**Background**

We build CNC machine tools and make our own feed motors. Lathes and machining centres need a compact AC servo motor that turns a ball screw and reports its position. It works among coolant, chips and oil, in a shop at up to 40 °C. We need 6,000 a year.

**Goals**

- 2.2 kW at 4000 rpm from the existing drive (184 V, 11.2 A); 20 N m for one second from 32 A.
- Absolute position over at least 500 turns after a power cut, with no battery to change.
- Even slow feeds: cogging at most 1% of rated torque, peak to peak.
- Bearing life of 20,000 h at a mean 2000 rpm, with 900 N across the middle of the shaft's taper and 450 N outward along the shaft.
- Works cost below 320 euros.

**Constraints**

- Mounting: 130 mm square flange, 110 h7 pilot, four M8 screws on a 145 mm circle at 45 degrees, inserted from behind with 16 mm washers.
- Shaft: 1:10 taper, 16 mm at its large end and 28 mm long, starting 18 mm ahead of the flange face; 5 mm key; M10 x 1.25 end thread; 58 mm projection.
- At most 185 mm behind the flange face and 130 mm above the axis. Only the connections may pass outside the flange's square.
- At most 10 kg.
- Power receptacle: MS3102 shell 18, four pins, its cable arriving from the flange side. Encoder receptacle: ten-pin bayonet, holes 18.3 mm square, plugged from above; 5 V and RS-485.
- IP65, without a fan.
- Our coil winder's needle needs a free lane of 2.4 mm. New tooling must pay back within five years.

## Design

**What the ball screw asks**

2.2 kW at 4000 rpm (419 rad/s) is 5.25 N m. The peak is 20 N m. With no fan, heat must leave through the skin and the flange, so the stator needs a good metal path outward.

The 900 N acts at the middle of the taper, 32 mm ahead of the flange face. I put the front bearing's middle 8.5 mm behind that face and the rear one's at 107 mm. The front bearing then carries 900 x 139 / 98.5 = 1270 N.

**Torque inside a 130 mm square**

I choose eight poles and twelve teeth, each tooth with its own coil. A winding spread over many slots would span a pole pitch at each end, about 34 mm at a radius of 43 mm. A tooth coil spans about 16 mm, so it wastes less copper and length. The stack is 65.1 mm long with a 66 mm bore. At 11.2 A I expect 7.6 N m, which is a shear of 7,600 / (2π x 33² x 65.1) = 0.017 N/mm² at the bore, near the top of the 0.007 to 0.02 usual for a closed motor.

Each coil has 24 turns of 1.2 mm copper. Four in series make about 17.3 m a phase, or 0.35 ohm hot, so 11.2 A loses 3 x 11.2² x 0.35 = 130 W. I estimate 0.68 N m/A and 175 V at rated load and top speed with the magnets at 100 °C. Cold, they are about 9% stronger and ask for more than the drive's 184 V. The slots leave 2.7 mm between neighbouring coils for the needle, and their mouths are 3 mm wide.

The field in the stator alternates at 4000 / 60 x 4 = 267 Hz, so its core is a stack of 0.35 mm electrical steel, stamped and bonded, and the rotor's core is made from the same sheet. Neodymium magnets stand on eight flats, under glass bands. The rotor is 64.6 mm across, which leaves a gap of 0.7 mm.

Eight poles and twelve slots cog 24 times a turn, every 15 degrees. I split the magnets into two rows and turn one by 7.5 degrees, so that their first-order pulls oppose. Thin magnet edges, 1 mm against 4 mm in the middle, deal with much of the rest. I expect 0.03 to 0.04 N m.

**A body cut from a bar**

A one-piece cast pot is the obvious housing. At 1 degree of draft its wall would move 1.1 mm over the stack's length, all of it to be bored away, and it needs a large die. The cost aim decides for a 6063 extrusion, sawn to length and clamped between two cast brackets by four M5 x 90 bolts. The price is one more joint to seal and align.

The stack is bonded into the frame with heat-conducting epoxy cured at 130 °C. Aluminium shrinks more than steel, so the frame grips by about 12e-6 x 116 x 110 = 0.15 mm when cold. The peak torque shears the bond with only 0.015 MPa, so there is no key. The frame's spigots are finished afterwards, true to the stator's bore. At each joint a spigot centres and one dowel clocks. The dowel's free end stands in a slot that points at the axis, so it cannot fight the spigot.

The front bracket's flange and both brackets' corners are thick, so the two are gravity die cast in A356. The encoder housing, its cover and the power box have thinner walls and are pressure die cast in A380. All are drafted, machined only where they seat, seal or take screws, dowels or wires, and painted. The body's corners are relieved so that the M8 washers and screws pass from behind.

**Bearings that stay tight when warm**

The wave washer's 120 N adds to the outward thrust, which makes 570 N along the front bearing. Its equivalent load is 0.56 x 1270 + 1.7 x 570 = 1680 N. A common 6206 of 19.5 kN would last 13,000 h at 2000 rpm, which is too short. A high-capacity 6206 of 23.3 kN gives (23.3 / 1.68)³ = 2670 million turns, or 22,000 h.

This bearing locates the rotor, between shoulders and circlips. The rear 6204 slides in its seat under the wave washer. Over 60 degrees of warming, an aluminium seat would open by about 0.04 mm around a 62 mm ring. Both bearings therefore sit in knurled steel liners, pressed in with 0.08 mm of interference and bored to size in their brackets.

The shaft is C45, turned and ground. At the root of the 16 mm end, 900 N on a 14.5 mm lever gives 32 MPa, and about 36 MPa where the keyway weakens the section. C45 bears about 100 MPa there, notch included. If the key alone took 20 N m, it would press with about 70 MPa.

**Counting turns without a battery**

A chain of reductions could count 500 turns, but at 8:1 a stage it takes three stages. Two wheels do it instead. A 23-tooth brass pinion on the shaft drives acetal wheels of 24 and 25 teeth, which return together only after 24 x 25 = 600 turns. A magnet on each wheel is read from the encoder board, whose chips and reading heads aren't in the model yet. One shaft turn shifts the 24-tooth wheel's reading by 15 degrees, while the backlash of 0.22 mm is worth 1.3 degrees. The wheels are moulded, which suits the cost aim.

The fine angle comes from a reflective disc glued to the pinion. Two opposite heads read it, and their mean is free of run-out. An M4 screw draws the pinion onto a 1:10 taper, so no press force reaches the motor's bearings.

**Leads and sealing**

The power receptacle faces the flange from a cast box on top. Pointing it upward would put the plug and its cable's bend above the motor, where height is limited. A ring-shaped board on the rear coil ends joins the coils in star. Three phase leads and the earth lead rise through a rubber bush into the box, and their crimp pins latch into the receptacle. Four wires run from the encoder receptacle down a duct to a plug on the encoder board. A thermistor between two coils has its own plug there.

Four O-rings seal the body joints and the cover. Two flat gaskets and the bush's flange seal the connections. Each lies in a recess, so the screws draw metal onto metal and the earth path stays whole. An FKM lip seal runs on the shaft.

**Closing it up, and opening it again**

The rotor goes into the front bracket first. The wound frame is guided over it, then the rear bracket follows with the four pins already passed out through its duct, and the tie bolts close the body. The encoder housing goes on with its wheels. The pinion enters after them, in plain sight, and the board and cover follow. For service, the board lies under four cover screws, and the power pins come out with a release tool.

**Check against the brief**

- Rating and peak torque: to be tested. The voltage margin is only about 5% when hot and gone when cold: the drive must weaken the field, or each coil lose a turn. 32 A x 0.68 N m/A is 21.8 N m before saturation.
- Absolute range: met, 600 turns against 500.
- Cogging: to be tested; 0.04 N m would be 0.8% of rated torque.
- Bearing life: met for fatigue by calculation, 22,000 h against 20,000, with only a tenth to spare; the grease's life when warm must still be worked out. Constant running at 4000 rpm under both full loads would halve it.
- Cost and tooling payback: not costed; quotes must show 320 euros and five years before release. The sawn frame, the cast brackets, the moulded wheels and catalogue bearings serve them.
- Flange, shaft and receptacles: met, to the given sizes and directions.
- Length behind the flange: met, 167.4 of 185 mm, over the cover's screw heads.
- Height above the axis: met, 114.9 of 130 mm, over the power receptacle.
- Flange's square: met; the body is at most 129.7 mm wide, inside 130.
- Mass: estimated at 8.5 kg, to be confirmed on the scales.
- IP65: to be tested. The many joints are the price of the built-up body. The lip seal's track needs hardening to about 55 HRC, which isn't in the model yet.
- Cooling without a fan at 40 °C: to be tested. 11.2 A is 9.9 A/mm² in the wire, so continuous stall is the hard case, and the thermistor guards it on phases U and W. For phase V the drive must limit current by time. At a 60 degree rise the skin's 0.09 m² sheds only about 55 W, so the flange's share must be worked out.
- Winder's lane: met, 2.7 mm between finished coils for the 2.4 needed.

design.py (build123d, millimetres) builds the pieces and their assembly, and ends with product, the parts list, where each made piece names the folder of its shop programs. Its other words: bodies: what moves as one, the first standing still; joins: how the copies of a body hold; joints: a tree, each at 0 in the pose drawn; flexible: thin and springy; couples: gears, screws, belts and cables; cables: drawn only; order: each copy with the way it comes from, and how far; show: about six seconds of the product at work; stands: false if it is held, hung or bolted down; mounted: what a wall, door or bench holds; part_of: the larger machine; in_place: wound, tied or threaded where it sits; yearly: how many are made in a year; spec: the ratings, loads, sizes and flows of such a product; drives: what moves each axis; tools: tool points with their payload. Part 1 of 3:

FILE: design.py
import functools
import math

from build123d import *


# Brushless AC servo motor: 2.2 kW, 184 V, 11.2 A, 4000 rpm, 8 poles, 12 slots, with a multi-turn absolute encoder.
# Round pieces have the motor's axis as their Z, with Y upward. A name that ends in _AT is a distance behind the flange face.
# In a list of corners, a third number is that corner's radius.

# Mounting flange
FLANGE, FLANGE_T, FLANGE_CLIP_D = 130, 10, 165
MOUNT_PCD, MOUNT_D, EDGE_BREAK = 145, 9, 0.3
FLANGE_BLEND, WASHER_SEAT_D = 1.5, 16.2  # the blend behind the flange is spot-faced for an ISO 7089 M8 washer
PILOT_D, PILOT_H = 110, 6  # h7
HUB_D, HUB_H = 58, 11.5
POCKETS, RIB_W, POCKET_R, POCKET_LEDGE_R, POCKET_RIM_R = 8, 4, 35.5, 38, 50.5
POCKET_LEDGE_AT, POCKET_FLOOR_AT, POCKET_CORNER_R = -2, 6, 2.3
AXIS_HEIGHT = FLANGE / 2

# Body: an extruded frame between two brackets of the same outline
BODY, RELIEF, RELIEF_FLOOR, BODY_CORNER_R, RELIEF_R = 129, 42, 6.5, 4.5, 3
FRAME_AT, REAR_AT, PLATE_AT = 29, 83.6, 121
FRAME_L, REAR_L = REAR_AT - FRAME_AT, PLATE_AT - REAR_AT
TIE_X, TIE_Y = 59, 36
TIES = [(TIE_X, TIE_Y), (-TIE_Y, TIE_X), (-TIE_X, -TIE_Y), (TIE_Y, -TIE_X)]
TIE_L, TIE_SINK_D, TIE_SINK, TIE_THREAD = 90, 9.5, 5.3, 14
SPIGOT_D, SPIGOT_SEAT_L, ROOM_R = 120, 5.8, 56.8
STATOR_STOP_L = 1.5  # the front spigot is longer by the shoulder that the stator stands on
FRONT_SEAT_L = SPIGOT_SEAT_L + STATOR_STOP_L
DOWEL, DOWEL_D, DOWEL_L, DOWEL_DEPTH, DOWEL_TIGHT, DOWEL_PLAY = (-TIE_Y, -TIE_X), 3, 8, 5, 0.02, 0.1  # clocks each joint of the body
DOWEL_SLOT_L = 3.7  # its free end stands in a slot
TIE_WAY_D = 6.2  # the tie bolts' ways through the frame are extruded, and stray by 0.3
SPARE_CORNERS = [(TIE_Y, TIE_X), (-TIE_X, TIE_Y), (TIE_X, -TIE_Y)]  # hollow in the frame

# Castings and machining
STOCK, BRACKET_STOCK, LEAD_IN, SPIGOT_PLAY = 0.5, 1, 0.5, 0.08  # the brackets' thick flange and corners take a gravity die, and more stock
SKIRT_DRAFT, REAR_DRAFT, DRAFT, CORE_DRAFT = 1, 0.75, 1.5, 3
CLEARANCE = {2.5: 2.9, 3: 3.4, 4: 4.5, 5: 5.5}
PITCH = {2.5: 0.45, 3: 0.5, 4: 0.7, 5: 0.8}
DRILL_POINT = 140
CORED_SEAT_R = SPIGOT_D / 2 - BRACKET_STOCK

# O-rings and gaskets; each lies in a recess, so that the screws draw metal onto metal
CORD, GROOVE_W, GROOVE_DEPTH = 1.5, 2.1, 1.15
COVER_RING_D = 67
GASKET_T, GASKET_RECESS, GASKET_PLAY, GASKET_W = 1.5, 1.2, 0.4, 2
POWER_GASKET_D, SIGNAL_GASKET_D = 32, 21.6
BUSH_D, BUSH_BORE, BUSH_FUNNEL, BUSH_DOWN, BUSH_UP = 13, 10, 1.5, 2, 6

# Stator
SHEET, SHEETS = 0.35, 186
STACK = SHEET * SHEETS
SPIGOT_L = (STACK - FRAME_L) / 2
STACK_AT, STACK_END_AT = FRAME_AT - SPIGOT_L, REAR_AT + SPIGOT_L
STATOR_D, STATOR_PLAY, BORE_D = 116, 0.15, 66  # epoxy fills the play and cures at 130 C: the frame then grips with 0.15 at 20 C, and still with 0.04 at 100 C
SLOTS, TOOTH_W, TIP_BACK_R, TIP_EDGE_R, YOKE_R, SLOT_MOUTH = 12, 9.4, 34.9, 33.9, 51.8, 3
SLOT_LINER_T, SLOT_LINER_R, SLOT_LINER_FLAP = 0.19, 0.4, 2.6  # one piece from end to end of each slot, under both half bobbins
INSULATOR_WALL, INSULATOR_PLAY, INSULATOR_DRAFT = 1.35, 0.2, 0.5
INSULATOR_H, INSULATOR_LEG, INNER_CHEEK_W, OUTER_CHEEK_W = 12.6, 26, 15.4, 24.6
COPPER_D, WIRE_D, ROW_PITCH, LAYER_PITCH, CROSSOVER = 1.2, 1.3, 1.35, 1.4, 0.8  # JIS C 3202 winding wire, class F, bare and over its enamel
LAYERS = [range(9, -1, -1), range(0, 9), range(4, -1, -1)]  # the rows of each layer, counted from the yoke: 24 turns, which leave 2.7 between two coils for the winder's needle
FIRST_LAYER = TOOTH_W / 2 + INSULATOR_PLAY + INSULATOR_WALL + WIRE_D / 2
FIRST_ROW = YOKE_R - INSULATOR_PLAY - INSULATOR_WALL - WIRE_D / 2 - 0.05
COIL_START = (FIRST_LAYER, FIRST_ROW - LAYERS[0][0] * ROW_PITCH)
COIL_FINISH = (-FIRST_LAYER - (len(LAYERS) - 1) * LAYER_PITCH, FIRST_ROW - LAYERS[-1][-1] * ROW_PITCH)
RING_D, RING_BORE, RING_T, RING_HOLE, RING_LEAD_R, RING_LEAD_HOLE = 110, 68, 2, 1.5, 40, 2.1
RING_AT, COIL_TAIL = STACK_END_AT + INSULATOR_H, INSULATOR_H + RING_T + 1.2
THERMISTOR_D, THERMISTOR_L, THERMISTOR_R, THERMISTOR_ANGLE = 3, 14, 45.8, 75  # in a slot, wedged against the outer turns of two phases
RING_NOTCH_R, RING_NOTCH_W = 51, 2.5  # the thermistor's wires lie in it

# Rotor: 64.6 over its band, which leaves an air gap of 0.7
POLES, CORE_FLATS, CORE_BORE, SKEW = 8, 56, 32.1, 7.5
CORE_HOLE_D, CORE_HOLE_PCD, NIB_H = 5, 44, 0.8
MAGNET_W, MAGNET_T, MAGNET_EDGE, MAGNET_L, MAGNET_PLAY = 21.8, 4, 1, 32, 0.1  # width and edge take out the cogging that the step between the rows leaves
BAND_T = 0.3
CORE_KEY_W, CORE_KEY_H, CORE_KEY_L, CORE_KEY_SUNK = 8, 7, 63, 4
CORE_KEY_ANGLE = 180 / POLES - SKEW / 2  # from a pole; the second half of the core is stacked face down
BALANCE_D, BALANCE_BORE, BALANCE_T, BALANCE_HOLES, BALANCE_HOLE_D, BALANCE_PCD = 56, 31.95, 4, 12, 4, 46

# Bearings and seal as (bore, outside, width)
FRONT_BEARING, REAR_BEARING, SEAL = (30, 62, 16), (20, 47, 14), (28, 50, 8)
FRONT_BEARING_AT, REAR_BEARING_AT = 0.5, 100
FRONT_LINER_D, FRONT_LINER_L, REAR_LINER_D, REAR_LINER_L, LINER_LIP = 68, 20.5, 52, 18.5, 1.3
LINER_TIGHT, LINER_STOCK = 0.08, 0.15  # a liner's knurl bites into its bracket, and its bore closes in unevenly: it keeps that stock a side, and is bored after pressing
FRONT_BEARING_PLAY, REAR_BEARING_PLAY = 0.01, 0.02  # H6 and G6, in the finished seats
SEAL_STOP_D, REAR_HUB_D, REAR_WALL, TAIL_HOLE_D = 46, 60, 5, 26
BORE_CLIP_T, BORE_CLIP_GROOVE, BORE_CLIP_SLOT, BORE_CLIP_B, BORE_CLIP_LUG, BORE_CLIP_GAP = 2, 65, 2.15, 5.5, 7.3, 8.1  # DIN 472
SHAFT_CLIP_T, SHAFT_CLIP_GROOVE, SHAFT_CLIP_SLOT, SHAFT_CLIP_B, SHAFT_CLIP_LUG, SHAFT_CLIP_GAP = 1.5, 28.6, 1.6, 3.5, 5, 4.2  # DIN 471
CLIP_PLAY, SHAFT_CLIP_EDGE = 0.05, 2.2
WAVE_D, WAVE_BORE, WAVE_T, WAVE_H, WAVE_FREE = 46.6, 39.2, 0.6, 2.2, 3.9
FRONT_SHOULDER_AT = FRONT_BEARING_AT + FRONT_BEARING[2]
WAVE_AT = REAR_BEARING_AT + REAR_BEARING[2]
REAR_SEAT_AT = WAVE_AT + WAVE_H + LINER_LIP

# Shaft: 1:10 taper 16 x 28 with a DIN 6885 key and an M10 x 1.25 thread
SHAFT_OUT, TAPER_D, TAPER_L, TAPER, TAPER_AT = 58, 16, 28, 10, -18
NUT_D, NUT_PITCH, NUT_FLATS, NUT_H, NUT_AT = 10, 1.25, 16, 8.4, -59  # the nut stands as shipped, run on by hand; on a coupling it goes 1.5 further
THREAD_RELIEF_D, THREAD_RELIEF_W = 8, 2.5
COLLAR_AT, COLLAR_R = -13.5, 4
KEY_W, KEY_L, KEY_AT, KEY_FLOOR = 5, 20, -30.5, 4.4
TAPE_W, TAPE_T = 19, 0.1
SHOULDER_D, CORE_SEAT_D, NECK_D, TAIL_D = 36, 32.04, 26, 12
BEARING_TIGHT = 0.01  # k5
TIP_D, TIP_L, TIP_THREAD, SHAFT_END_AT = 9.25, 11, 7, 140
TIP_AT = SHAFT_END_AT - TIP_L
CENTRE_D = 5

# Rear bracket
REGISTER_D, REGISTER_H, REGISTER_WALL = 88, 4, 3.5
REAR_RIBS, REAR_RIB_W, REAR_RIB_H = (210, 270, 330), 4, 6
INNER_PCD, EARTH_ANGLE, EARTH_HEADING, EARTH_BOSS_D, EARTH_BOSS_H, WIRE_HOLE_D = 71, 10, 70, 10, 3, 6.5
PLATE_DOWEL = (0, -59)  # its blind hole lies in the middle of the outer wall
PAD_AT, PAD_X, PAD_TOP, PAD_CORNER_R = 101.8, -24.5, 76.8, 2
PAD_WELL_D, PAD_WELL_DEPTH, DUCT_W, DUCT_L, DUCT_OFFSET = 26, 9.3, 15, 20, 1.6
PLATE_SCREW_L, PLATE_THREAD = 16, 12.5

# Power box, about the middle of its foot, with Z upward and the receptacle toward -X; both faces take an MS3102 shell 18 flange
MS_FLANGE, MS_HOLES, MS_HOLE_D, MS_CORNER_R, MS_FLANGE_T = 35, 27, 3.2, 3, 3.2
MS_SHELL_D, MS_SHELL_L, MS_BARREL_D, MS_BARREL_L, MS_PIN_D, MS_PIN_SPACING = 28.6, 19, 26, 7, 2.4, 8
CRIMP_D, CRIMP_L, SLEEVE_BORE, SLEEVE_WALL, SLEEVE_L = 3.6, 5, 3.5, 0.5, 8  # the rear end of each pin, and its sleeve
BOX_H, BOX_FOOT_T, BOX_BOSS_H, BOX_BOSS_W, BOX_WALL = 37.7, 2.5, 4.7, 8.5, 2.5
BOX_FACE, BOX_HEAD_L, BOX_HEAD_LOW, BOX_AXIS = -33.3, 16, 3.4, 20.6
BOX_NECK_W, TOWER_W, TOWER_FRONT, TOWER_BACK, TOWER_NOTCH = 18.5, 24, -9.5, 12, 4.6
TOWER_SLOPE_X, TOWER_SLOPE_ANGLE, BOX_EDGE_R, BOX_FOOT_EDGE_R = 1.7, 53, 1.2, 0.8
BOX_BORE_D, BOX_BORE_L, BOX_THREAD = 27.5, 13.5, 8.5
PASSAGE_W, PASSAGE_H, FLARE_W, FLARE_L = 13.8, 24, 20, 3.5  # the flare leaves 4 of air round the live pins
CAP_WALL, CAP_L, CAP_RIM_D, CAP_RIM_T = 1.1, 15.5, 35, 1.4
CAP_BEAD_D, CAP_BEAD_Z, CAP_BEAD_RAMP = 28, 13, 1.5  # the bead grips a 1 1/8-18 UNEF-2A thread down to its least size, 28.32

# Encoder housing, from its front face
PLATE_T, DRUM_D, DRUM_L, HOUSING_D, HOUSING_L = 5.5, 96, 16.5, 78, 36
DRUM_STEPS, DRUM_STEP_W, DRUM_STEP_L = 3, 2.3, 2.3
PLATE_GROWN, PLATE_DRAFT = 0.1, 2  # the plate stands that far outside the body's outline where the die parts
GUSSET_SPACING, GUSSET_W = 20, 1.8
LUG_PCD, LUG_R, LUG_TIP_W, LUG_ROOT_W, LUG_FOOT, LUG_THREAD = 97, 53, 8.5, 12, 0.8, 9
LUG_CORE_D, LUG_CORES = 4.6, [(49.8, -0.5, 20), (40.3, 16, 11)]  # (radius, start, depth) of the cores that thin each lug
BLOCK_X, BLOCK_Z, BLOCK_W, BLOCK_LOW, BLOCK_TOP = 23.3, 15.2, 25, 55.5, 77.1
BLOCK_WELL_D, BLOCK_WELL_DEPTH, BLOCK_DUCT_W, BLOCK_DUCT_L, BLOCK_DUCT_Z = 18, 17.8, 10.5, 6.2, 10.6
NECK_CORES, NECK_CORE_DEPTH = [(BLOCK_X - 8.7, 46), (BLOCK_X + 8.7, 37)], 11  # (middle, lower end) of the slots that thin the block's neck
SIGNAL_HOLES, SIGNAL_FLANGE, SIGNAL_FLANGE_T, SIGNAL_SHELL_D, SIGNAL_SHELL_L = 18.3, 24.4, 2, 14.5, 5.8
SIGNAL_BARREL_D, SIGNAL_BARREL_L, SIGNAL_PIN_R, SIGNAL_THREAD = 13, 6, 4, 7
HOUSING_BORE, DECK_Z, DECK_T, DECK_HOLE_D, COVER_SEAT_L = 70, 14, 3, 23, 6.5
WINDOW_D, WINDOW_R, WINDOW_ANGLE = 14, 24, 60
POST_D, POST_R, POST_ANGLES, POST_Z, POST_THREAD = 7, 27, (0, 120, 240), 29, 6.5
DOWEL_POST_ANGLES = (145, 335)  # their dowels centre and clock the board

# Encoder cover, from the joint
COVER_AT = PLATE_AT + HOUSING_L
COVER_D, COVER_T, COVER_H, EAR_T, COVER_ROOF, COVER_SPIGOT_L, COVER_SPIGOT_WALL = 80, 4, 9, 5.2, 2.5, 5.5, 3.5
FINS, FIN_PITCH, FIN_W, FIN_FLAT = 21, 3.8, 2.2, 31
FIN_BAND_L, FIN_BAND_W, FIN_PAD_D, FIN_PAD_PCD, FIN_PAD_ANGLE = 49, 10, 13, 52, 40

# Turn counter: wheels of 24 and 25 teeth on a pinion of 23 come back together after 600 turns
MODULE, PINION_TEETH, BACKLASH, GEAR_W, GEAR_AT = 0.8, 23, 0.22, 4, 140
WHEELS = {24: 180, 25: 300}  # teeth: direction from the axis
POINT_W, POINT_L, POINT_ANGLE = 2.14, 1.45, 30  # the ends of the teeth that meet first are pointed: each gap opens to this width
PINION_AT, PINION_TEETH_AT, PINION_SCREW_AT, PINION_END_AT = 131, (138.5, 144.5), 143.5, 148
PINION_HUB_D, PINION_COLLAR_D, PINION_SINK_D, PINION_SCREW_L = 12.5, 16, 7.5, 8  # its screw is too short to bite before the teeth are in mesh
PINION_TIGHT = 0.02  # the screw draws the pinion 0.2 up the taper
WHEEL_BORE, WHEEL_HUB_D, WHEEL_RIM, WHEEL_WEB = 5, 8.5, 1.8, 2
SENSOR_MAGNET_D, SENSOR_MAGNET_T, SENSOR_MAGNET_AT, MAGNET_POCKET_D = 5.96, 2.5, 145, 6
SMALL_BEARING, SMALL_FLANGE_D, SMALL_FLANGE_T, SMALL_SEAT_D = (3, 7, 3), 8.1, 0.8, 7.02
SPINDLE_BOSS_D, SPINDLE_BOSS_Z, SPINDLE_BOSS_L = 12, 9, 8.5
SPINDLE_HEAD_D, SPINDLE_KNURL_D, SPINDLE_COLLAR_D, SPINDLE_TIP, SPINDLE_FLOAT = 8.5, 5.1, 4, 1.3, 0.2
E_CLIP_GROOVE, E_CLIP_D, E_CLIP_T = 2.3, 6, 0.6  # DIN 6799
BOARD_D, BOARD_T, BOARD_FLAT, BOARD_HOLE_D = 62, 1.6, 22, 3.2
BOARD_AT, BOARD_TURN = PLATE_AT + POST_Z, WINDOW_ANGLE - 90
SOCKETS = {4: (-5, 16.5), 2: (5.5, 16.5)}  # ways: place on the board; JST GH
SOCKET_PITCH, SOCKET_DEPTH, SOCKET_H, SOCKET_WALL = 1.25, 4.1, 4.25, 0.6

# Shaft angle: a reflective code disc on the pinion, which no magnet disturbs; the mean of two opposite heads is free of run-out
DISC_D, DISC_BORE, DISC_T, DISC_PLAY, TRACK_R = 26, 11.6, 1, 0.04, 10.7
READ_HEAD_H, READ_GAP = 0.9, 1.5
DISC_AT = BOARD_AT - READ_HEAD_H - READ_GAP - DISC_T

# Leads and wires
LEAD_D, LEAD_SPACING, LEAD_BEND, LEAD_DUCT, SIGNAL_WIRE_D, SIGNAL_BEND = 2.4, 5, 8.5, (107, 57), 0.8, 3.5
TERMINAL_T, TERMINAL_BARREL_D, TERMINAL_L, EARTH_WASHER_T = 0.8, 4, 12, 0.5

# Captive spring washers, by their screw's size: outside, thickness
SPRING_WASHERS = {2.5: (5.1, 0.6), 3: (6.2, 0.8), 4: (7, 1.2)}
STAR_WASHER_D, STAR_WASHER_BORE, STAR_WASHER_T, STAR_TEETH = 6, 2.7, 0.4, 9  # bites through the signal receptacle's paint, and earths its shell

# Blank warning labels
LABEL_AT, LABEL_W, LABEL_L, LABEL_X, LABEL_T = 20, 16, 32, -1, 0.15

STANDING = (Align.CENTER, Align.CENTER, Align.MIN)
HANGING = (Align.CENTER, Align.CENTER, Align.MAX)


def polar(radius, angle):
    return radius * math.cos(math.radians(angle)), radius * math.sin(math.radians(angle))


def direction(place):
    return math.degrees(math.atan2(place[1], place[0]))


def lean(length, angle):
    """How far a face with that draft moves over that length."""
    return length * math.tan(math.radians(angle))


def turned(points, angle):
    """Corners turned about the origin."""
    c, s = polar(1, angle)
    return [(x * c - y * s, x * s + y * c, *rest) for x, y, *rest in points]


def around(points, count):
    return [p for k in range(count) for p in turned(points, 360 * k / count)]


def mirrored(points):
    """Corners, and their images across the X axis."""
    return [*points, *[(x, -y, *rest) for x, y, *rest in reversed(points)]]


def square(side):
    return around([(side / 2, side / 2)], 4)


def outline(points, plane=Plane.XY):
    """A sketch through corners."""
    if sum(a[0] * b[1] - a[1] * b[0] for a, b in zip(points, points[1:] + points[:1])) < 0:
        points = points[::-1]
    with BuildSketch(plane) as sketch:
        Polygon(*[p[:2] for p in points], align=None)
        for x, y, radius in (p for p in points if len(p) == 3):
            fillet(sketch.vertices().sort_by_distance((x, y))[0], radius)
    return sketch.sketch


def section(points):
    """Half a section, as (radius, z), to revolve about Z."""
    return outline(points, Plane.XZ)


def oblong(x0, x1, y0, y1, radius):
    return outline([(x0, y0, radius), (x1, y0, radius), (x1, y1, radius), (x0, y1, radius)])


def disc(diameter):
    with BuildSketch() as sketch:
        Circle(diameter / 2)
    return sketch.sketch


def drafted(sketch, plane, height, angle, rounded=0):
    """A flat sketch stood on the plane, and extruded so that it narrows by the draft angle; its far end may be rounded."""
    with BuildPart() as prism:
        extrude(sketch, amount=height, dir=(0, 0, 1))
        draft(prism.faces().filter_by(lambda face: abs(face.normal_at().Z) < 0.1), Plane.XY, angle)
        if rounded:
            fillet(prism.faces().sort_by(Axis.Z)[-1].edges(), rounded)
    return prism.part.moved(plane.location)


def up(z):
    return Plane.XY.offset(z)


def down(z):
    """Looks toward -Z; X stays and Y is reversed."""
    return Plane((0, 0, z), x_dir=(1, 0, 0), z_dir=(0, 0, -1))


def top(x, y, z):
    """On top of a bracket, looking toward the axis; its X is the bracket's X and its Y the bracket's Z."""
    return Plane((x, y, z), x_dir=(1, 0, 0), z_dir=(0, -1, 0))


def facing(plane, points):
    """Places on a plane that is square to Z, at points given in the piece's X and Y."""
    return [Pos(x, y) * plane.location for x, y in points]


def tap_drill(thread):
    return thread - PITCH[thread]


def tap_drill_depth(thread, depth):
    return depth + 3 * PITCH[thread]


def blind_hole(diameter, depth, drill, drill_depth, mouth=0.3):
    """A tapped or reamed hole along +Z, with its countersink and the drill's point."""
    point = drill / 2 / math.tan(math.radians(DRILL_POINT / 2))
    with BuildPart() as hole:
        revolve(section([(0, 0), (diameter / 2 + mouth, 0), (diameter / 2, mouth), (diameter / 2, depth), (drill / 2, depth), (drill / 2, drill_depth), (0, drill_depth + point)]), Axis.Z)
    return hole.part


def tapped_hole(thread, depth):
    return blind_hole(thread, depth, tap_drill(thread), tap_drill_depth(thread, depth))


def dowel_hole():
    """Reamed tight; the dowel stands on the end of the reamed length."""
    return blind_hole(DOWEL_D - DOWEL_TIGHT, DOWEL_DEPTH, DOWEL_D - 0.2, DOWEL_DEPTH + 1)


DOWEL_MATE_D, DOWEL_MATE_DEPTH = DOWEL_D + DOWEL_PLAY, DOWEL_L - DOWEL_DEPTH + 0.5


def dowel_slot(face, place):
    """It points at the axis: the spigot alone centres the joint, and the dowel only clocks it."""
    with BuildSketch() as mouth:
        SlotOverall(DOWEL_SLOT_L + 2 * EDGE_BREAK, DOWEL_MATE_D + 2 * EDGE_BREAK)
    with BuildPart() as slot:
        with BuildSketch(face):
            SlotOverall(DOWEL_SLOT_L, DOWEL_MATE_D)
        extrude(amount=DOWEL_MATE_DEPTH)
        add(drafted(mouth.sketch, face, EDGE_BREAK, 45))
    return slot.part.moved(Location((*place, 0), direction(place)))


def gasket_recess(diameter):
    with BuildPart() as recess:
        Cylinder((diameter + GASKET_PLAY) / 2, GASKET_RECESS, align=STANDING)
    return recess.part


def spigot_seat(face, way, diameter, depth):
    """Half the section of a bore for a spigot, H7, with the step at its mouth that takes the O-ring; it goes in from face."""
    r = diameter / 2
    return [(0, face), (r + GROOVE_W, face), (r + GROOVE_W, face + way * GROOVE_DEPTH), (r + 0.3, face + way * GROOVE_DEPTH), (r, face + way * (GROOVE_DEPTH + 0.3)), (r, face + way * depth), (0, face + way * depth)]


def seat(face, way, diameter, depth):
    """Half the section of a bore with a lead-in."""
    r = diameter / 2
    return [(0, face), (r + LEAD_IN, face), (r, face + way * LEAD_IN), (r, face + way * depth), (0, face + way * depth)]


def spigot(face, way, diameter, length):
    """Half the section of what is turned away round a spigot that stands on face."""
    r, end = diameter / 2, face + way * length
    return [(FLANGE, face), (r, face), (r, end - way * LEAD_IN), (r - LEAD_IN, end), (FLANGE, end)]


def body_corners(grown=0):
    """The body's outline: a square whose corners are relieved for the mounting bolts."""
    half, wall = BODY / 2 + grown, RELIEF + grown
    floor = wall + RELIEF_FLOOR - grown * (2 - math.sqrt(2))
    return around([(half, wall, BODY_CORNER_R + grown), (floor, wall, RELIEF_R - grown), (wall, floor, RELIEF_R - grown), (wall, half, BODY_CORNER_R + grown)], 4)


def pocket_sketch(inner):
    """One pocket of the pilot, between two ribs."""
    with BuildSketch() as sketch:
        Circle(POCKET_RIM_R)
        Circle(inner, mode=Mode.SUBTRACT)
        apex = RIB_W / 2 / math.sin(math.pi / POCKETS)
        add(outline([(apex, 0), *[(apex + FLANGE, way * lean(FLANGE, 180 / POCKETS)) for way in (-1, 1)]]), mode=Mode.INTERSECT)
        fillet(sketch.vertices(), POCKET_CORNER_R)
    return sketch.sketch


def front_room():
    """Half the section of the room for the coil ends, and of the cored seats."""
    joint, seal, liner = FRAME_AT + BRACKET_STOCK, SEAL[1] / 2 - BRACKET_STOCK, FRONT_LINER_D / 2 - BRACKET_STOCK
    seal_floor, liner_floor, stop = SEAL[2] - HUB_H - BRACKET_STOCK, FRONT_BEARING_AT + BRACKET_STOCK, SEAL_STOP_D / 2
    ledge = joint - FRONT_SEAT_L
    return [(CORED_SEAT_R + 0.1, joint), (CORED_SEAT_R - 0.1, ledge), (ROOM_R, ledge), (ROOM_R - 0.5, FLANGE_T, 2), (liner, FLANGE_T), (liner - 0.55, liner_floor, 1.5),
            (stop, liner_floor), (stop - 0.3, seal_floor), (seal - 0.3, seal_floor), (seal, -HUB_H), (0, -HUB_H), (0, joint)]


def flange_sketch(side):
    with BuildSketch() as sketch:
        Rectangle(side, side)
        Circle(FLANGE_CLIP_D / 2, mode=Mode.INTERSECT)
    return sketch.sketch


def front_skirt():
    """The body's outline behind the flange; in the four reliefs it blends into the flange's back."""
    grown, height = lean(FRAME_AT - FLANGE_T, SKIRT_DRAFT), FRAME_AT + BRACKET_STOCK - FLANGE_T
    with BuildPart() as skirt:
        add(drafted(outline(body_corners(grown)), up(FLANGE_T), height, SKIRT_DRAFT))
        with Locations((0, 0, FLANGE_T)):
            Cylinder(FLANGE, 1, align=HANGING)
        fillet(skirt.faces().filter_by(Plane.XY).sort_by(Axis.Z)[1].inner_wires()[0].edges(), FLANGE_BLEND)
        add(drafted(flange_sketch(BODY + 2 * grown), up(FLANGE_T), height, SKIRT_DRAFT), mode=Mode.INTERSECT)
    return skirt.part


@functools.cache
def cast_front_bracket():
    """As it leaves the die, which parts at the back of the flange."""
    pilot, hub = PILOT_D / 2 + BRACKET_STOCK, HUB_D / 2
    with BuildPart() as casting:
        add(drafted(flange_sketch(FLANGE), down(FLANGE_T), FLANGE_T + BRACKET_STOCK, SKIRT_DRAFT))
        add(front_skirt())
        revolve(section([(0, 0), (pilot + 3, 0), (pilot + 3, -BRACKET_STOCK), (pilot + 0.2, -BRACKET_STOCK, 1.5), (pilot, -PILOT_H),
                         (hub + 0.2, -PILOT_H, 1), (hub - 0.1, -HUB_H, 1), (0, -HUB_H)]), Axis.Z)
        revolve(section(front_room()), Axis.Z, mode=Mode.SUBTRACT)
        with PolarLocations(0, POCKETS, 180 / POCKETS):
            add(drafted(pocket_sketch(POCKET_R), up(-PILOT_H), POCKET_LEDGE_AT + PILOT_H, CORE_DRAFT, 1), mode=Mode.SUBTRACT)
            add(drafted(pocket_sketch(POCKET_LEDGE_R), up(-PILOT_H), POCKET_FLOOR_AT + PILOT_H, CORE_DRAFT, 1.5), mode=Mode.SUBTRACT)
    return casting.part


MOUNTS = [polar(MOUNT_PCD / 2, 45 + 90 * k) for k in range(4)]


def make_front_bracket():
    with BuildPart() as bracket:
        add(cast_front_bracket())
        # flange face, pilot and the seal's seat
        revolve(section(spigot(0, -1, PILOT_D, PILOT_H)), Axis.Z, mode=Mode.SUBTRACT)
        chamfer(bracket.faces().filter_by(Plane.XY).filter_by_position(Axis.Z, -0.01, 0.01)[0].outer_wire().edges(), EDGE_BREAK)
        revolve(section(seat(-HUB_H, 1, SEAL[1], SEAL[2])), Axis.Z, mode=Mode.SUBTRACT)
        # joint with the frame, and the liner's seat
        split(bisect_by=up(FRAME_AT), keep=Keep.BOTTOM)
        chamfer(bracket.faces().sort_by(Axis.Z)[-1].outer_wire().edges(), EDGE_BREAK)
        revolve(section(spigot_seat(FRAME_AT, -1, SPIGOT_D, FRONT_SEAT_L)), Axis.Z, mode=Mode.SUBTRACT)
        revolve(section(seat(FLANGE_T, -1, FRONT_LINER_D, FLANGE_T - FRONT_BEARING_AT)), Axis.Z, mode=Mode.SUBTRACT)
        add(dowel_slot(down(FRAME_AT), DOWEL), mode=Mode.SUBTRACT)
        with Locations(*facing(down(0), MOUNTS)):
            CounterSinkHole(MOUNT_D / 2, MOUNT_D / 2 + EDGE_BREAK, counter_sink_angle=90)
        with Locations(*facing(up(FLANGE_T), MOUNTS)):
            Cylinder(WASHER_SEAT_D / 2, 2 * FLANGE_BLEND, align=STANDING, mode=Mode.SUBTRACT)
            CounterSinkHole(MOUNT_D / 2, MOUNT_D / 2 + EDGE_BREAK, 1, counter_sink_angle=90)
        with Locations(*facing(down(0), TIES)):
            CounterBoreHole(CLEARANCE[5] / 2, TIE_SINK_D / 2, TIE_SINK)
            CounterSinkHole(TIE_SINK_D / 2, TIE_SINK_D / 2 + EDGE_BREAK, TIE_SINK, counter_sink_angle=90)
    return bracket.part


FRAME_SPIGOTS = {1: SPIGOT_L, -1: SPIGOT_L + STATOR_STOP_L}  # their lengths, rear and front


def make_frame():
    """About the stator's middle. The spigots and joints are finished with the stator in, so that they centre the brackets on its bore."""
    with BuildPart() as frame:
        with BuildSketch(up(-STACK / 2 - STATOR_STOP_L)):
            add(outline(body_corners()))
            Circle(ROOM_R, mode=Mode.SUBTRACT)
            with Locations(*TIES, *SPARE_CORNERS):
                Circle(TIE_WAY_D / 2, mode=Mode.SUBTRACT)
        extrude(amount=STATOR_STOP_L + STACK)
        revolve(section(seat(STACK / 2, -1, STATOR_D, STACK)), Axis.Z, mode=Mode.SUBTRACT)
        for way, length in FRAME_SPIGOTS.items():
            revolve(section(spigot(way * FRAME_L / 2, way, SPIGOT_D - SPIGOT_PLAY, length)), Axis.Z, mode=Mode.SUBTRACT)
        with Locations(*facing(up(-FRAME_L / 2), [DOWEL]), *facing(down(FRAME_L / 2), [DOWEL])):
            add(dowel_hole(), mode=Mode.SUBTRACT)
    return frame.part


PAD_Z = PAD_AT - REAR_AT
PAD_SCREWS = [(PAD_X + x, PAD_Z + z) for x, z in square(MS_HOLES)]
EARTH, EARTH_Z = polar(INNER_PCD / 2, EARTH_ANGLE), REAR_L - REAR_WALL - EARTH_BOSS_H
WIRE_HOLE = polar(INNER_PCD / 2, WINDOW_ANGLE)


def pad_core():
    """The opening through which the leads rise into the power box."""
    mouth = PAD_TOP + 2
    with BuildPart() as core:
        add(drafted(disc(PAD_WELL_D), top(PAD_X, mouth, PAD_Z), PAD_WELL_DEPTH + 2, CORE_DRAFT))
        add(drafted(oblong(-DUCT_W / 2, DUCT_W / 2, -DUCT_L / 2, DUCT_L / 2, 6.5), top(PAD_X + DUCT_OFFSET, PAD_TOP - PAD_WELL_DEPTH + 1, PAD_Z + DUCT_OFFSET), 24, 2))
    return core.part


def rear_room():
    """Half the section of what the die's core leaves free in the rear bracket."""
    floor, hub, liner = REAR_L - REAR_WALL, REAR_HUB_D / 2, REAR_LINER_D / 2 - BRACKET_STOCK
    seat_floor, hub_tip = REAR_SEAT_AT - REAR_AT - BRACKET_STOCK, REAR_SEAT_AT - REAR_AT - REAR_LINER_L
    ledge = SPIGOT_SEAT_L - BRACKET_STOCK
    return [(CORED_SEAT_R + 0.1, -BRACKET_STOCK), (CORED_SEAT_R - 0.1, ledge), (ROOM_R, ledge), (ROOM_R - 0.9, floor, 2), (hub + 0.2, floor, 2), (hub - 0.5, hub_tip, 0.8),
            (liner, hub_tip), (liner - 0.6, seat_floor, 1.5), (TAIL_HOLE_D / 2, seat_floor), (TAIL_HOLE_D / 2 - 0.3, REAR_L), (0, REAR_L), (0, -BRACKET_STOCK)]


@functools.cache
def cast_rear_bracket():
    """As it leaves the die, which parts at the joint with the frame; a slide forms the opening in the pad."""
    floor, register, inner, pad_end = REAR_L - REAR_WALL, REGISTER_D / 2 + BRACKET_STOCK, REGISTER_D / 2 - REGISTER_WALL, PAD_Z + MS_FLANGE / 2
    pad_right, pad_top = PAD_X + MS_FLANGE / 2 + 0.3, PAD_TOP + BRACKET_STOCK + 0.5
    with BuildPart() as casting:
        add(drafted(outline([(-RELIEF, TIE_X - 4), (pad_right, TIE_X - 4), (pad_right, pad_top), (-RELIEF, pad_top)]), up(-BRACKET_STOCK), pad_end + BRACKET_STOCK, REAR_DRAFT))
        fillet(casting.edges().group_by(Axis.Z)[-1].filter_by(Axis.Y), PAD_CORNER_R)
        add(drafted(outline(body_corners()), up(-BRACKET_STOCK), REAR_L + 2 * BRACKET_STOCK, REAR_DRAFT))
        revolve(section([(inner, REAR_L), (register + 0.2, REAR_L), (register, REAR_L + REGISTER_H), (inner, REAR_L + REGISTER_H)]), Axis.Z)
        revolve(section([(0, REAR_L), (inner, REAR_L, 1.5), (inner + 0.3, REAR_L + REGISTER_H), (0, REAR_L + REGISTER_H)]), Axis.Z, mode=Mode.SUBTRACT)
        revolve(section(rear_room()), Axis.Z, mode=Mode.SUBTRACT)
        with Locations(*[Rot(0, 0, a) for a in REAR_RIBS]):
            add(drafted(oblong(REAR_HUB_D / 2 - 2, ROOM_R + 1, -REAR_RIB_W / 2, REAR_RIB_W / 2, 1), down(floor + 1), REAR_RIB_H + 1, CORE_DRAFT))
        with Locations(EARTH):
            add(drafted(disc(EARTH_BOSS_D + 1.5), down(floor + 1), EARTH_BOSS_H + BRACKET_STOCK + 1, 14))
        add(pad_core(), mode=Mode.SUBTRACT)
    return casting.part


def make_rear_bracket():
    with BuildPart() as bracket:
        add(cast_rear_bracket())
        # joint with the frame, and the liner's seat
        split(bisect_by=Plane.XY, keep=Keep.TOP)
        revolve(section(spigot_seat(0, 1, SPIGOT_D, SPIGOT_SEAT_L)), Axis.Z, mode=Mode.SUBTRACT)
        revolve(section(seat(REAR_SEAT_AT - REAR_AT - REAR_LINER_L, 1, REAR_LINER_D, REAR_LINER_L)), Axis.Z, mode=Mode.SUBTRACT)
        with Locations(*TIES):
            add(tapped_hole(5, TIE_THREAD), mode=Mode.SUBTRACT)
        add(dowel_slot(up(0), DOWEL), mode=Mode.SUBTRACT)
        # earth screw, and the way for the thermistor's wires
        with Locations((*EARTH, EARTH_Z)):
            Cylinder(EARTH_BOSS_D / 2, 2 * BRACKET_STOCK, align=HANGING, mode=Mode.SUBTRACT)
            Hole(4 / 2)
        with Locations((*WIRE_HOLE, REAR_L)):
            CounterSinkHole(WIRE_HOLE_D / 2, WIRE_HOLE_D / 2 + LEAD_IN, counter_sink_angle=90)
        with Locations(*facing(down(REAR_L - REAR_WALL), [WIRE_HOLE])):
            CounterSinkHole(WIRE_HOLE_D / 2, WIRE_HOLE_D / 2 + LEAD_IN, 1, counter_sink_angle=90)
        # joint with the encoder housing
        revolve(section(spigot(REAR_L, 1, REGISTER_D - SPIGOT_PLAY, REGISTER_H)), Axis.Z, mode=Mode.SUBTRACT)
        with Locations(*facing(down(REAR_L), TIES)):
            add(tapped_hole(5, PLATE_THREAD), mode=Mode.SUBTRACT)
        with Locations(*facing(down(REAR_L), [PLATE_DOWEL])):
            add(dowel_hole(), mode=Mode.SUBTRACT)
        # pad of the power box
        split(bisect_by=top(0, PAD_TOP, 0), keep=Keep.TOP)
        with Locations(top(PAD_X, PAD_TOP, PAD_Z)):
            add(gasket_recess(POWER_GASKET_D), mode=Mode.SUBTRACT)
        with Locations(*[top(x, PAD_TOP, z) for x, z in PAD_SCREWS]):
            add(tapped_hole(3, BOX_THREAD), mode=Mode.SUBTRACT)
    return bracket.part


def front_liner_section():
    outside, bore, groove = (FRONT_LINER_D + LINER_TIGHT) / 2, (FRONT_BEARING[1] + FRONT_BEARING_PLAY) / 2, BORE_CLIP_GROOVE / 2
    far = FRONT_BEARING[2] + BORE_CLIP_T + CLIP_PLAY
    return [(bore + LEAD_IN, 0), (outside - LEAD_IN, 0), (outside, 1), (outside, FRONT_LINER_L), (bore + LEAD_IN, FRONT_LINER_L), (bore, FRONT_LINER_L - LEAD_IN),
            (bore, far), (groove, far), (groove, far - BORE_CLIP_SLOT), (bore, far - BORE_CLIP_SLOT), (bore, LEAD_IN)]  # the last cut runs out in the chamfer at the foot


def make_front_liner():
    with BuildPart() as liner:
        revolve(section(front_liner_section()), Axis.Z)
    return liner.part


def rear_liner_section():
    outside, bore, lip = (REAR_LINER_D + LINER_TIGHT) / 2, (REAR_BEARING[1] + REAR_BEARING_PLAY) / 2, WAVE_BORE / 2 - 0.6  # G6: the outer ring slides
    return [(lip, 0), (outside - LEAD_IN, 0), (outside, 1), (outside, REAR_LINER_L), (bore + LEAD_IN, REAR_LINER_L), (bore, REAR_LINER_L - LEAD_IN), (bore, LINER_LIP), (lip, LINER_LIP)]


def make_rear_liner():
    with BuildPart() as liner:
        revolve(section(rear_liner_section()), Axis.Z)
    return liner.part


def slot_corners():
    """The slot beside the tooth that stands on +Y; it opens into the bore."""
    half, side = 180 / SLOTS, TOOTH_W / 2
    mouth = lambda r: lean(r, half) - SLOT_MOUTH / 2 / math.cos(math.radians(half))
    flank = [(mouth(BORE_D / 2 - 2.5), BORE_D / 2 - 2.5), (mouth(TIP_EDGE_R), TIP_EDGE_R, 0.3), (side, TIP_BACK_R, 0.2), (side, YOKE_R, 0.2)]
    return [*flank, (lean(YOKE_R, half), YOKE_R, 3), *turned([(-x, *rest) for x, *rest in reversed(flank)], -2 * half)]


def make_stator_lamination():
    with BuildPart() as lamination:
        with BuildSketch():
            Circle((STATOR_D - STATOR_PLAY) / 2)
            Circle(BORE_D / 2, mode=Mode.SUBTRACT)
            with PolarLocations(0, SLOTS):
                add(outline(slot_corners()), mode=Mode.SUBTRACT)
        extrude(amount=SHEET)
    return lamination.part


def slot_liner_corners():
    """The liner's back, from the tip of one tooth round the yoke to the tip of the next."""
    _, edge, root, heel, middle, *_ = slot_corners()
    share = SLOT_LINER_FLAP / math.dist(edge[:2], root[:2])
    flank = [tuple(a + share * (b - a) for a, b in zip(root[:2], edge)), (*root[:2], SLOT_LINER_R), (*heel[:2], SLOT_LINER_R)]
    return [*flank, middle, *turned([(-x, *rest) for x, *rest in reversed(flank)], -360 / SLOTS)]


def make_slot_liner():
    corners = slot_liner_corners()
    with BuildPart() as liner:
        with BuildSketch():
            with BuildLine():
                FilletPolyline(*[p[:2] for p in corners], radius=[p[2] for p in corners[1:-1]])
                offset(amount=SLOT_LINER_T, side=Side.RIGHT)
            make_face()
        extrude(amount=STACK, dir=(0, 0, 1))
    return liner.part


def make_tooth_insulator():
    """Half a bobbin: two legs hold the slot liners, and an arch between two cheeks carries the turns over the tooth's end."""
    inside, low, high = TOOTH_W / 2 + INSULATOR_PLAY, TIP_BACK_R + INSULATOR_PLAY, YOKE_R - INSULATOR_PLAY
    outside, inner, outer, wall = inside + INSULATOR_WALL, INNER_CHEEK_W / 2, OUTER_CHEEK_W / 2, INSULATOR_WALL
    leg = [(inside, low, 0.5), (inner, low), (inner, low + wall), (outside, low + wall, 0.3), (outside, high - wall, 0.3), (outer, high - wall), (outer, high), (inside, high, 0.5)]
    with BuildPart() as insulator:
        add(drafted(outline([(x, -y, *r) for x, y, *r in leg]), down(0), INSULATOR_LEG, INSULATOR_DRAFT))
        mirror(about=Plane.YZ)
        for half, y in ((inner, low), (outer, high - wall)):
            add(drafted(outline([(-half, y), (half, y), (half, y + wall), (-half, y + wall)]), Plane.XY, INSULATOR_H, INSULATOR_DRAFT))
        with BuildSketch(Plane.XZ.offset(-low - wall / 2)):
            Circle(outside)
            Circle(inside, mode=Mode.SUBTRACT)
            split(bisect_by=Plane.XZ, keep=Keep.BOTTOM)
        extrude(amount=low + wall - high)
    return insulator.part


def coil_bends():
    """Each half turn over an end of the tooth, in the order of winding: the strand that it leaves, the strand that it reaches, its z and its way.
    Where one layer climbs onto the next, the bends at the rear stand further out, to clear those beneath."""
    strands = [(side * (FIRST_LAYER + layer * LAYER_PITCH), FIRST_ROW - row * ROW_PITCH) for layer, rows in enumerate(LAYERS) for row in rows for side in (1, -1)]
    second, third = (k for k in range(len(strands) - 1) if strands[k][0] != -strands[k + 1][0])
    lift = lambda k: CROSSOVER * ((k == second) + 2 * (k == second + 2 or k >= third))
    return [(a, b, STACK + lift(k), 1) if k % 2 else (a, b, 0, -1) for k, (a, b) in enumerate(zip(strands, strands[1:]))]


def make_coil():
    """Enamelled wire round one tooth; both ends stand out at the rear, through the wiring ring."""
    start = last = (*COIL_START, STACK + COIL_TAIL)
    with BuildPart() as coil:
        with BuildLine() as wire:
            for a, b, z, way in coil_bends():
                Line(last, (*a, z))
                last = (*b, z)
                ThreePointArc((*a, z), ((a[0] + b[0]) / 2, (a[1] + b[1]) / 2, z + way * math.dist(a, b) / 2), last)
            Line(last, (*COIL_FINISH, STACK + COIL_TAIL))
        with BuildSketch(Plane(start)):
            Circle(WIRE_D / 2)
        sweep(path=wire.wire())
    return coil.part


COIL_ANGLES = [360 * k / SLOTS for k in range(SLOTS)]  # from the top; the phases follow as U, V, W
LEAD_PADS = [turned([(0, RING_LEAD_R)], a)[0] for a in COIL_ANGLES[:3]]


def make_wiring_ring():
    with BuildPart() as ring:
        with BuildSketch():
            Circle(RING_D / 2)
            Circle(RING_BORE / 2, mode=Mode.SUBTRACT)
            with Locations(*around([COIL_START, COIL_FINISH], SLOTS)):
                Circle(RING_HOLE / 2, mode=Mode.SUBTRACT)
            with Locations(*LEAD_PADS):
                Circle(RING_LEAD_HOLE / 2, mode=Mode.SUBTRACT)
            with PolarLocations(RING_D / 2, 1, THERMISTOR_ANGLE):
                SlotCenterToCenter(RING_D - 2 * RING_NOTCH_R, RING_NOTCH_W, mode=Mode.SUBTRACT)
        extrude(amount=RING_T)
    return ring.part


def on_tip(z):
    """A point (radius, z) of the encoder's taper."""
    return (TIP_D - (z - TIP_AT) / TAPER) / 2, z


def shaft_profile():
    """The outside as (radius, z), from the threaded end to the encoder's end."""
    thread, relief, small, seal = NUT_D / 2, THREAD_RELIEF_D / 2, (TAPER_D - TAPER_L / TAPER) / 2, SEAL[0] / 2
    front, rear, shoulder, core = (FRONT_BEARING[0] + BEARING_TIGHT) / 2, (REAR_BEARING[0] + BEARING_TIGHT) / 2, SHOULDER_D / 2, CORE_SEAT_D / 2
    taper, groove, ring, neck = TAPER_AT - TAPER_L, FRONT_BEARING_AT - SHAFT_CLIP_T - CLIP_PLAY, STACK_AT - BALANCE_T, STACK_END_AT + BALANCE_T + 1.15
    step = groove - SHAFT_CLIP_EDGE
    return [(thread - 1, -SHAFT_OUT), (thread, 1 - SHAFT_OUT), (thread, taper - THREAD_RELIEF_W - 1), (relief, taper - THREAD_RELIEF_W), (relief, taper), (small, taper),
            (TAPER_D / 2, TAPER_AT), (TAPER_D / 2, COLLAR_AT, COLLAR_R), (seal - 0.6, COLLAR_AT), (seal, COLLAR_AT + 1.5), (seal, step),
            (front - LEAD_IN, step), (front, step + LEAD_IN), (front, groove), (SHAFT_CLIP_GROOVE / 2, groove), (SHAFT_CLIP_GROOVE / 2, groove + SHAFT_CLIP_SLOT),
            (front, groove + SHAFT_CLIP_SLOT), (front, FRONT_SHOULDER_AT), (shoulder - LEAD_IN, FRONT_SHOULDER_AT), (shoulder, FRONT_SHOULDER_AT + LEAD_IN), (shoulder, ring),
            (core, ring), (core, neck - 1), (core - LEAD_IN, neck), (NECK_D / 2, neck, 2), (NECK_D / 2, REAR_BEARING_AT), (rear, REAR_BEARING_AT), (rear, WAVE_AT), (rear - LEAD_IN, WAVE_AT + 1),
            (TAIL_D / 2, WAVE_AT + 1, 2), (TAIL_D / 2, TIP_AT), on_tip(TIP_AT), on_tip(SHAFT_END_AT - LEAD_IN), (on_tip(SHAFT_END_AT)[0] - LEAD_IN, SHAFT_END_AT)]


CORE_KEY_AT, CORE_KEY_FLOOR = STACK_AT + STACK / 2, CORE_SEAT_D / 2 - CORE_KEY_SUNK


def make_shaft():
    """Both keyways face +X; the countersink of the tapped hole is the rear centre."""
    with BuildPart() as shaft:
        revolve(section([(0, lean(CENTRE_D / 2, 60) - SHAFT_OUT), (CENTRE_D / 2, -SHAFT_OUT), *shaft_profile(), (0, SHAFT_END_AT)]), Axis.Z)
        with Locations(down(SHAFT_END_AT)):
            add(tapped_hole(4, TIP_THREAD), mode=Mode.SUBTRACT)
            CounterSinkHole(tap_drill(4) / 2, CENTRE_D / 2, 1, counter_sink_angle=60)
        for floor, z, length, width in ((KEY_FLOOR, KEY_AT, KEY_L + KEY_W, KEY_W), (CORE_KEY_FLOOR, CORE_KEY_AT, CORE_KEY_L, CORE_KEY_W)):
            with BuildSketch(Plane((floor, 0, z), x_dir=(0, 0, 1), z_dir=(1, 0, 0))):
                SlotOverall(length, width)
            extrude(amount=CORE_KEY_H, mode=Mode.SUBTRACT)
    return shaft.part


def core_corners():
    """Eight flats for the magnets, with a nib between each two that places them."""
    flat, half = CORE_FLATS / 2, MAGNET_W / 2 + MAGNET_PLAY
    side = [(flat, half), (flat + NIB_H, half, 0.2)]
    return around([*side, *turned([(x, -y, *r) for x, y, *r in reversed(side)], 360 / POLES)], POLES)


def core_keyway():
    half, reach = CORE_KEY_W / 2 + 0.02, CORE_KEY_FLOOR + CORE_KEY_H + 0.3
    return turned([(CORE_KEY_FLOOR, -half), (reach, -half, 0.2), (reach, half, 0.2), (CORE_KEY_FLOOR, half)], CORE_KEY_ANGLE)


def make_rotor_lamination():
    with BuildPart() as lamination:
        with BuildSketch():
            add(outline(core_corners()))
            Circle(CORE_BORE / 2, mode=Mode.SUBTRACT)
            add(outline(core_keyway()), mode=Mode.SUBTRACT)
            with PolarLocations(CORE_HOLE_PCD / 2, POLES):
                Circle(CORE_HOLE_D / 2, mode=Mode.SUBTRACT)
        extrude(amount=SHEET)
    return lamination.part


def make_magnet():
    with BuildPart() as magnet:
        with BuildSketch():
            with BuildLine():
                Polyline((MAGNET_EDGE, MAGNET_W / 2), (0, MAGNET_W / 2), (0, -MAGNET_W / 2), (MAGNET_EDGE, -MAGNET_W / 2))
                ThreePointArc((MAGNET_EDGE, -MAGNET_W / 2), (MAGNET_T, 0), (MAGNET_EDGE, MAGNET_W / 2))
            make_face()
        extrude(amount=MAGNET_L)
    return magnet.part

def make_rotor_band():
    """Glass tape, drawn taut over the crowns of one row of magnets."""
    rise = MAGNET_T - MAGNET_EDGE
    crown = (MAGNET_W**2 / 4 + rise**2) / (2 * rise)
    with BuildPart() as band:
        with BuildSketch() as ring:
            for radius, mode in ((crown + BAND_T, Mode.ADD), (crown, Mode.SUBTRACT)):
                corner = CORE_FLATS / 2 + MAGNET_T - crown + radius / math.cos(math.pi / POLES)
                add(outline(around([(corner, 0, radius)], POLES)), mode=mode)
        extrude(ring.sketch, amount=MAGNET_L)
    return band.part


def make_balance_ring():
    with BuildPart() as ring:
        with BuildSketch():
            Circle(BALANCE_D / 2)
            Circle(BALANCE_BORE / 2, mode=Mode.SUBTRACT)
        extrude(amount=BALANCE_T)
        chamfer(ring.edges().filter_by(GeomType.CIRCLE), LEAD_IN)
        with PolarLocations(BALANCE_PCD / 2, BALANCE_HOLES):
            Hole(BALANCE_HOLE_D / 2)  # they take the balancing putty
    return ring.part


def lugged(diameter, grown, blend):
    """A drum of the encoder with its four lugs, which are that much larger all round."""
    root, tip, reach, inner = LUG_ROOT_W / 2 + grown, LUG_TIP_W / 2 + grown, LUG_R + grown, HOUSING_BORE / 2
    with BuildSketch() as sketch:
        Circle(diameter / 2)
        with PolarLocations(0, 4, 45):
            add(outline([(inner, -root), (reach, -tip, 1.5), (reach, tip, 1.5), (inner, root)]))
        fillet(sketch.vertices().filter_by(lambda v: abs(math.hypot(v.X, v.Y) - diameter / 2) < 0.01 and abs(v.Y) > 1), blend)
    return sketch.sketch


def wheel_centre(teeth):
    return polar(MODULE * (PINION_TEETH + teeth) / 2, WHEELS[teeth])


LUGS = [polar(LUG_PCD / 2, 45 + 90 * k) for k in range(4)]
POSTS, DOWEL_POSTS = ([polar(POST_R, a) for a in angles] for angles in (POST_ANGLES, DOWEL_POST_ANGLES))
SPINDLES = [wheel_centre(teeth) for teeth in WHEELS]
SIGNAL_SCREWS = [(BLOCK_X + x, BLOCK_Z + z) for x, z in square(SIGNAL_HOLES)]


def block_core():
    """The well under the encoder's receptacle, and the duct for its wires."""
    with BuildPart() as core:
        add(drafted(disc(BLOCK_WELL_D), top(BLOCK_X, BLOCK_TOP + 2, BLOCK_Z), BLOCK_WELL_DEPTH + 2, 2))
        add(drafted(oblong(-BLOCK_DUCT_W / 2, BLOCK_DUCT_W / 2, -BLOCK_DUCT_L / 2, BLOCK_DUCT_L / 2, 3), top(BLOCK_X, BLOCK_TOP - BLOCK_WELL_DEPTH, BLOCK_DUCT_Z), 30, 1))
    return core.part


def housing_room():
    """Half the section of the rooms before and behind the deck."""
    register, bore, deck, end = REGISTER_D / 2 - 0.3, HOUSING_BORE / 2 - 0.3, DECK_Z + DECK_T, HOUSING_L + STOCK
    groove = [(register - 0.9, DRUM_L + 1.5, 1.5), (bore + 3.2, DRUM_L + 1.5, 1.5), (bore + 2.8, DECK_Z, 1)]
    return [(0, -STOCK), (register, -STOCK), *groove, (DECK_HOLE_D / 2 - 0.2, DECK_Z), (DECK_HOLE_D / 2, deck), (bore - 0.7, deck, 1.5), (bore, end), (0, end)]


@functools.cache
def cast_encoder_housing():
    """As it leaves the die, which parts at the front face; a slide forms the well in the connector block."""
    drum, neck, end, deck = DRUM_D / 2, HOUSING_D / 2, HOUSING_L + STOCK, DECK_Z + DECK_T
    steps = [p for k in range(1, DRUM_STEPS + 1) for r, z in [(drum - 0.3 - k * DRUM_STEP_W, DRUM_L + k * DRUM_STEP_L)] for p in ((r + 0.1, z - DRUM_STEP_L, 0.5), (r, z, 0.8))]
    steps_end, left, right, block_front = DRUM_L + DRUM_STEPS * DRUM_STEP_L, BLOCK_X - BLOCK_W / 2 - 0.3, BLOCK_X + BLOCK_W / 2 + 0.3, up(BLOCK_Z - BLOCK_W / 2)
    with BuildPart() as casting:
        add(drafted(outline(body_corners(PLATE_GROWN)), up(-STOCK), PLATE_T + STOCK, PLATE_DRAFT))
        fillet(casting.edges().group_by(Axis.Z)[-1], 1.5)
        revolve(section([(0, 1), (drum + 3, 1), (drum + 3, PLATE_T), (drum + 0.1, PLATE_T, 1.5), (drum - 0.2, DRUM_L, 1), *steps, (0, steps_end)]), Axis.Z)
        add(drafted(lugged(DRUM_D - 2, LUG_FOOT + 0.4, 2), up(1), DRUM_L - 1, DRAFT))
        add(drafted(lugged(HOUSING_D + 1.2, 0.6, 3), up(1), end - 1, 1))
        with BuildPart(mode=Mode.PRIVATE) as gussets:
            with Locations(*[Rot(0, 0, 90 * k + side * GUSSET_SPACING) for k in range(4) for side in (-1, 0, 1)]):
                add(drafted(outline([(neck - 2, -GUSSET_W / 2), (drum, -GUSSET_W / 2), (drum, GUSSET_W / 2), (neck - 2, GUSSET_W / 2)]), up(DRUM_L - 1), 12, DRAFT))
            revolve(section([(0, 0), (drum - 2.9, 0), (drum - 3.5, DRUM_L + DRUM_STEP_L + 1.6), (neck - 0.5, steps_end + 2.6), (0, steps_end + 2.6)]), Axis.Z, mode=Mode.INTERSECT)
        add(gussets.part)
        # connector block on its neck
        add(drafted(outline([(left, 30), (right, 30), (right, BLOCK_LOW + 2), (left, BLOCK_LOW + 2)]), block_front, BLOCK_W / 2 + 0.5, 1))
        with BuildPart(mode=Mode.PRIVATE) as block:
            add(drafted(outline([(left, BLOCK_LOW), (right, BLOCK_LOW), (right, BLOCK_TOP + 0.8), (left, BLOCK_TOP + 0.8)]), block_front, BLOCK_W, 1))
            fillet(block.edges().group_by(Axis.Z)[-1].filter_by(lambda edge: abs(edge.center().X - BLOCK_X) > 1), 2)
        add(block.part)
        add(block_core(), mode=Mode.SUBTRACT)
        for x, low in NECK_CORES:
            add(drafted(oblong(x - 1.8, x + 1.8, low, BLOCK_LOW + 2, 1.7), up(-STOCK), NECK_CORE_DEPTH, 2), mode=Mode.SUBTRACT)
        # the deck, with its window, the bosses of the wheels and the posts of the board
        revolve(section(housing_room()), Axis.Z, mode=Mode.SUBTRACT)
        for radius, start, depth in LUG_CORES:
            with PolarLocations(radius, 4, 45):
                add(drafted(disc(LUG_CORE_D), up(start), depth, 2), mode=Mode.SUBTRACT)
        with Locations(polar(WINDOW_R, WINDOW_ANGLE)):
            add(drafted(disc(WINDOW_D), down(deck), DECK_T, 4), mode=Mode.SUBTRACT)
        with Locations(*SPINDLES):
            add(drafted(disc(SPINDLE_BOSS_D), down(DECK_Z), DECK_Z - SPINDLE_BOSS_Z + STOCK, CORE_DRAFT))
            add(drafted(disc(SPINDLE_BOSS_D), up(deck), SPINDLE_BOSS_Z + SPINDLE_BOSS_L + STOCK - deck, 10))
            add(drafted(disc(SMALL_BEARING[1] - 0.6), up(SPINDLE_BOSS_Z - STOCK), SPINDLE_BOSS_L + 2 * STOCK, CORE_DRAFT), mode=Mode.SUBTRACT)
        with Locations(*LUGS):  # cored, to be drilled and tapped
            add(drafted(disc(tap_drill(4) - 0.2), down(end), LUG_THREAD + 1, 2), mode=Mode.SUBTRACT)
        with Locations(*POSTS, *DOWEL_POSTS):
            add(drafted(disc(POST_D + 1), up(deck), POST_Z + STOCK - deck, 2.5))
    return casting.part


def make_encoder_housing():
    with BuildPart() as housing:
        add(cast_encoder_housing())
        # joint with the rear bracket, H7
        split(bisect_by=Plane.XY, keep=Keep.TOP)
        chamfer(housing.faces().sort_by(Axis.Z)[0].outer_wire().edges(), EDGE_BREAK)
        revolve(section(spigot_seat(0, 1, REGISTER_D, REGISTER_H + 0.5)), Axis.Z, mode=Mode.SUBTRACT)
        with BuildSketch():
            with Locations(*TIES):
                Circle(CLEARANCE[5] / 2)
        extrude(amount=PLATE_T, mode=Mode.SUBTRACT)
        add(dowel_slot(up(0), PLATE_DOWEL), mode=Mode.SUBTRACT)
        # joint with the cover, H8
        split(bisect_by=up(HOUSING_L), keep=Keep.BOTTOM)
        revolve(section(seat(HOUSING_L, -1, HOUSING_BORE, COVER_SEAT_L)), Axis.Z, mode=Mode.SUBTRACT)
        with Locations(*facing(down(HOUSING_L), LUGS)):
            add(tapped_hole(4, LUG_THREAD), mode=Mode.SUBTRACT)
        # seats of the wheels' bearings, with room for retaining compound, and posts of the board
        with Locations(*SPINDLES):
            Hole(SMALL_SEAT_D / 2)
        for plane, places in ((down(SPINDLE_BOSS_Z), SPINDLES), (up(SPINDLE_BOSS_Z + SPINDLE_BOSS_L), SPINDLES), (up(POST_Z), POSTS + DOWEL_POSTS)):
            with Locations(*facing(plane, places)):
                Cylinder(SPINDLE_BOSS_D / 2, 2 * STOCK, align=STANDING, mode=Mode.SUBTRACT)
        with Locations(*facing(down(POST_Z), POSTS)):
            add(tapped_hole(3, POST_THREAD), mode=Mode.SUBTRACT)
        with Locations(*facing(down(POST_Z), DOWEL_POSTS)):
            add(dowel_hole(), mode=Mode.SUBTRACT)
        # seat of the receptacle
        split(bisect_by=top(0, BLOCK_TOP, 0), keep=Keep.TOP)
        with Locations(top(BLOCK_X, BLOCK_TOP, BLOCK_Z)):
            add(gasket_recess(SIGNAL_GASKET_D), mode=Mode.SUBTRACT)
        with Locations(*[top(x, BLOCK_TOP, z) for x, z in SIGNAL_SCREWS]):
            add(tapped_hole(2.5, SIGNAL_THREAD), mode=Mode.SUBTRACT)
    return housing.part
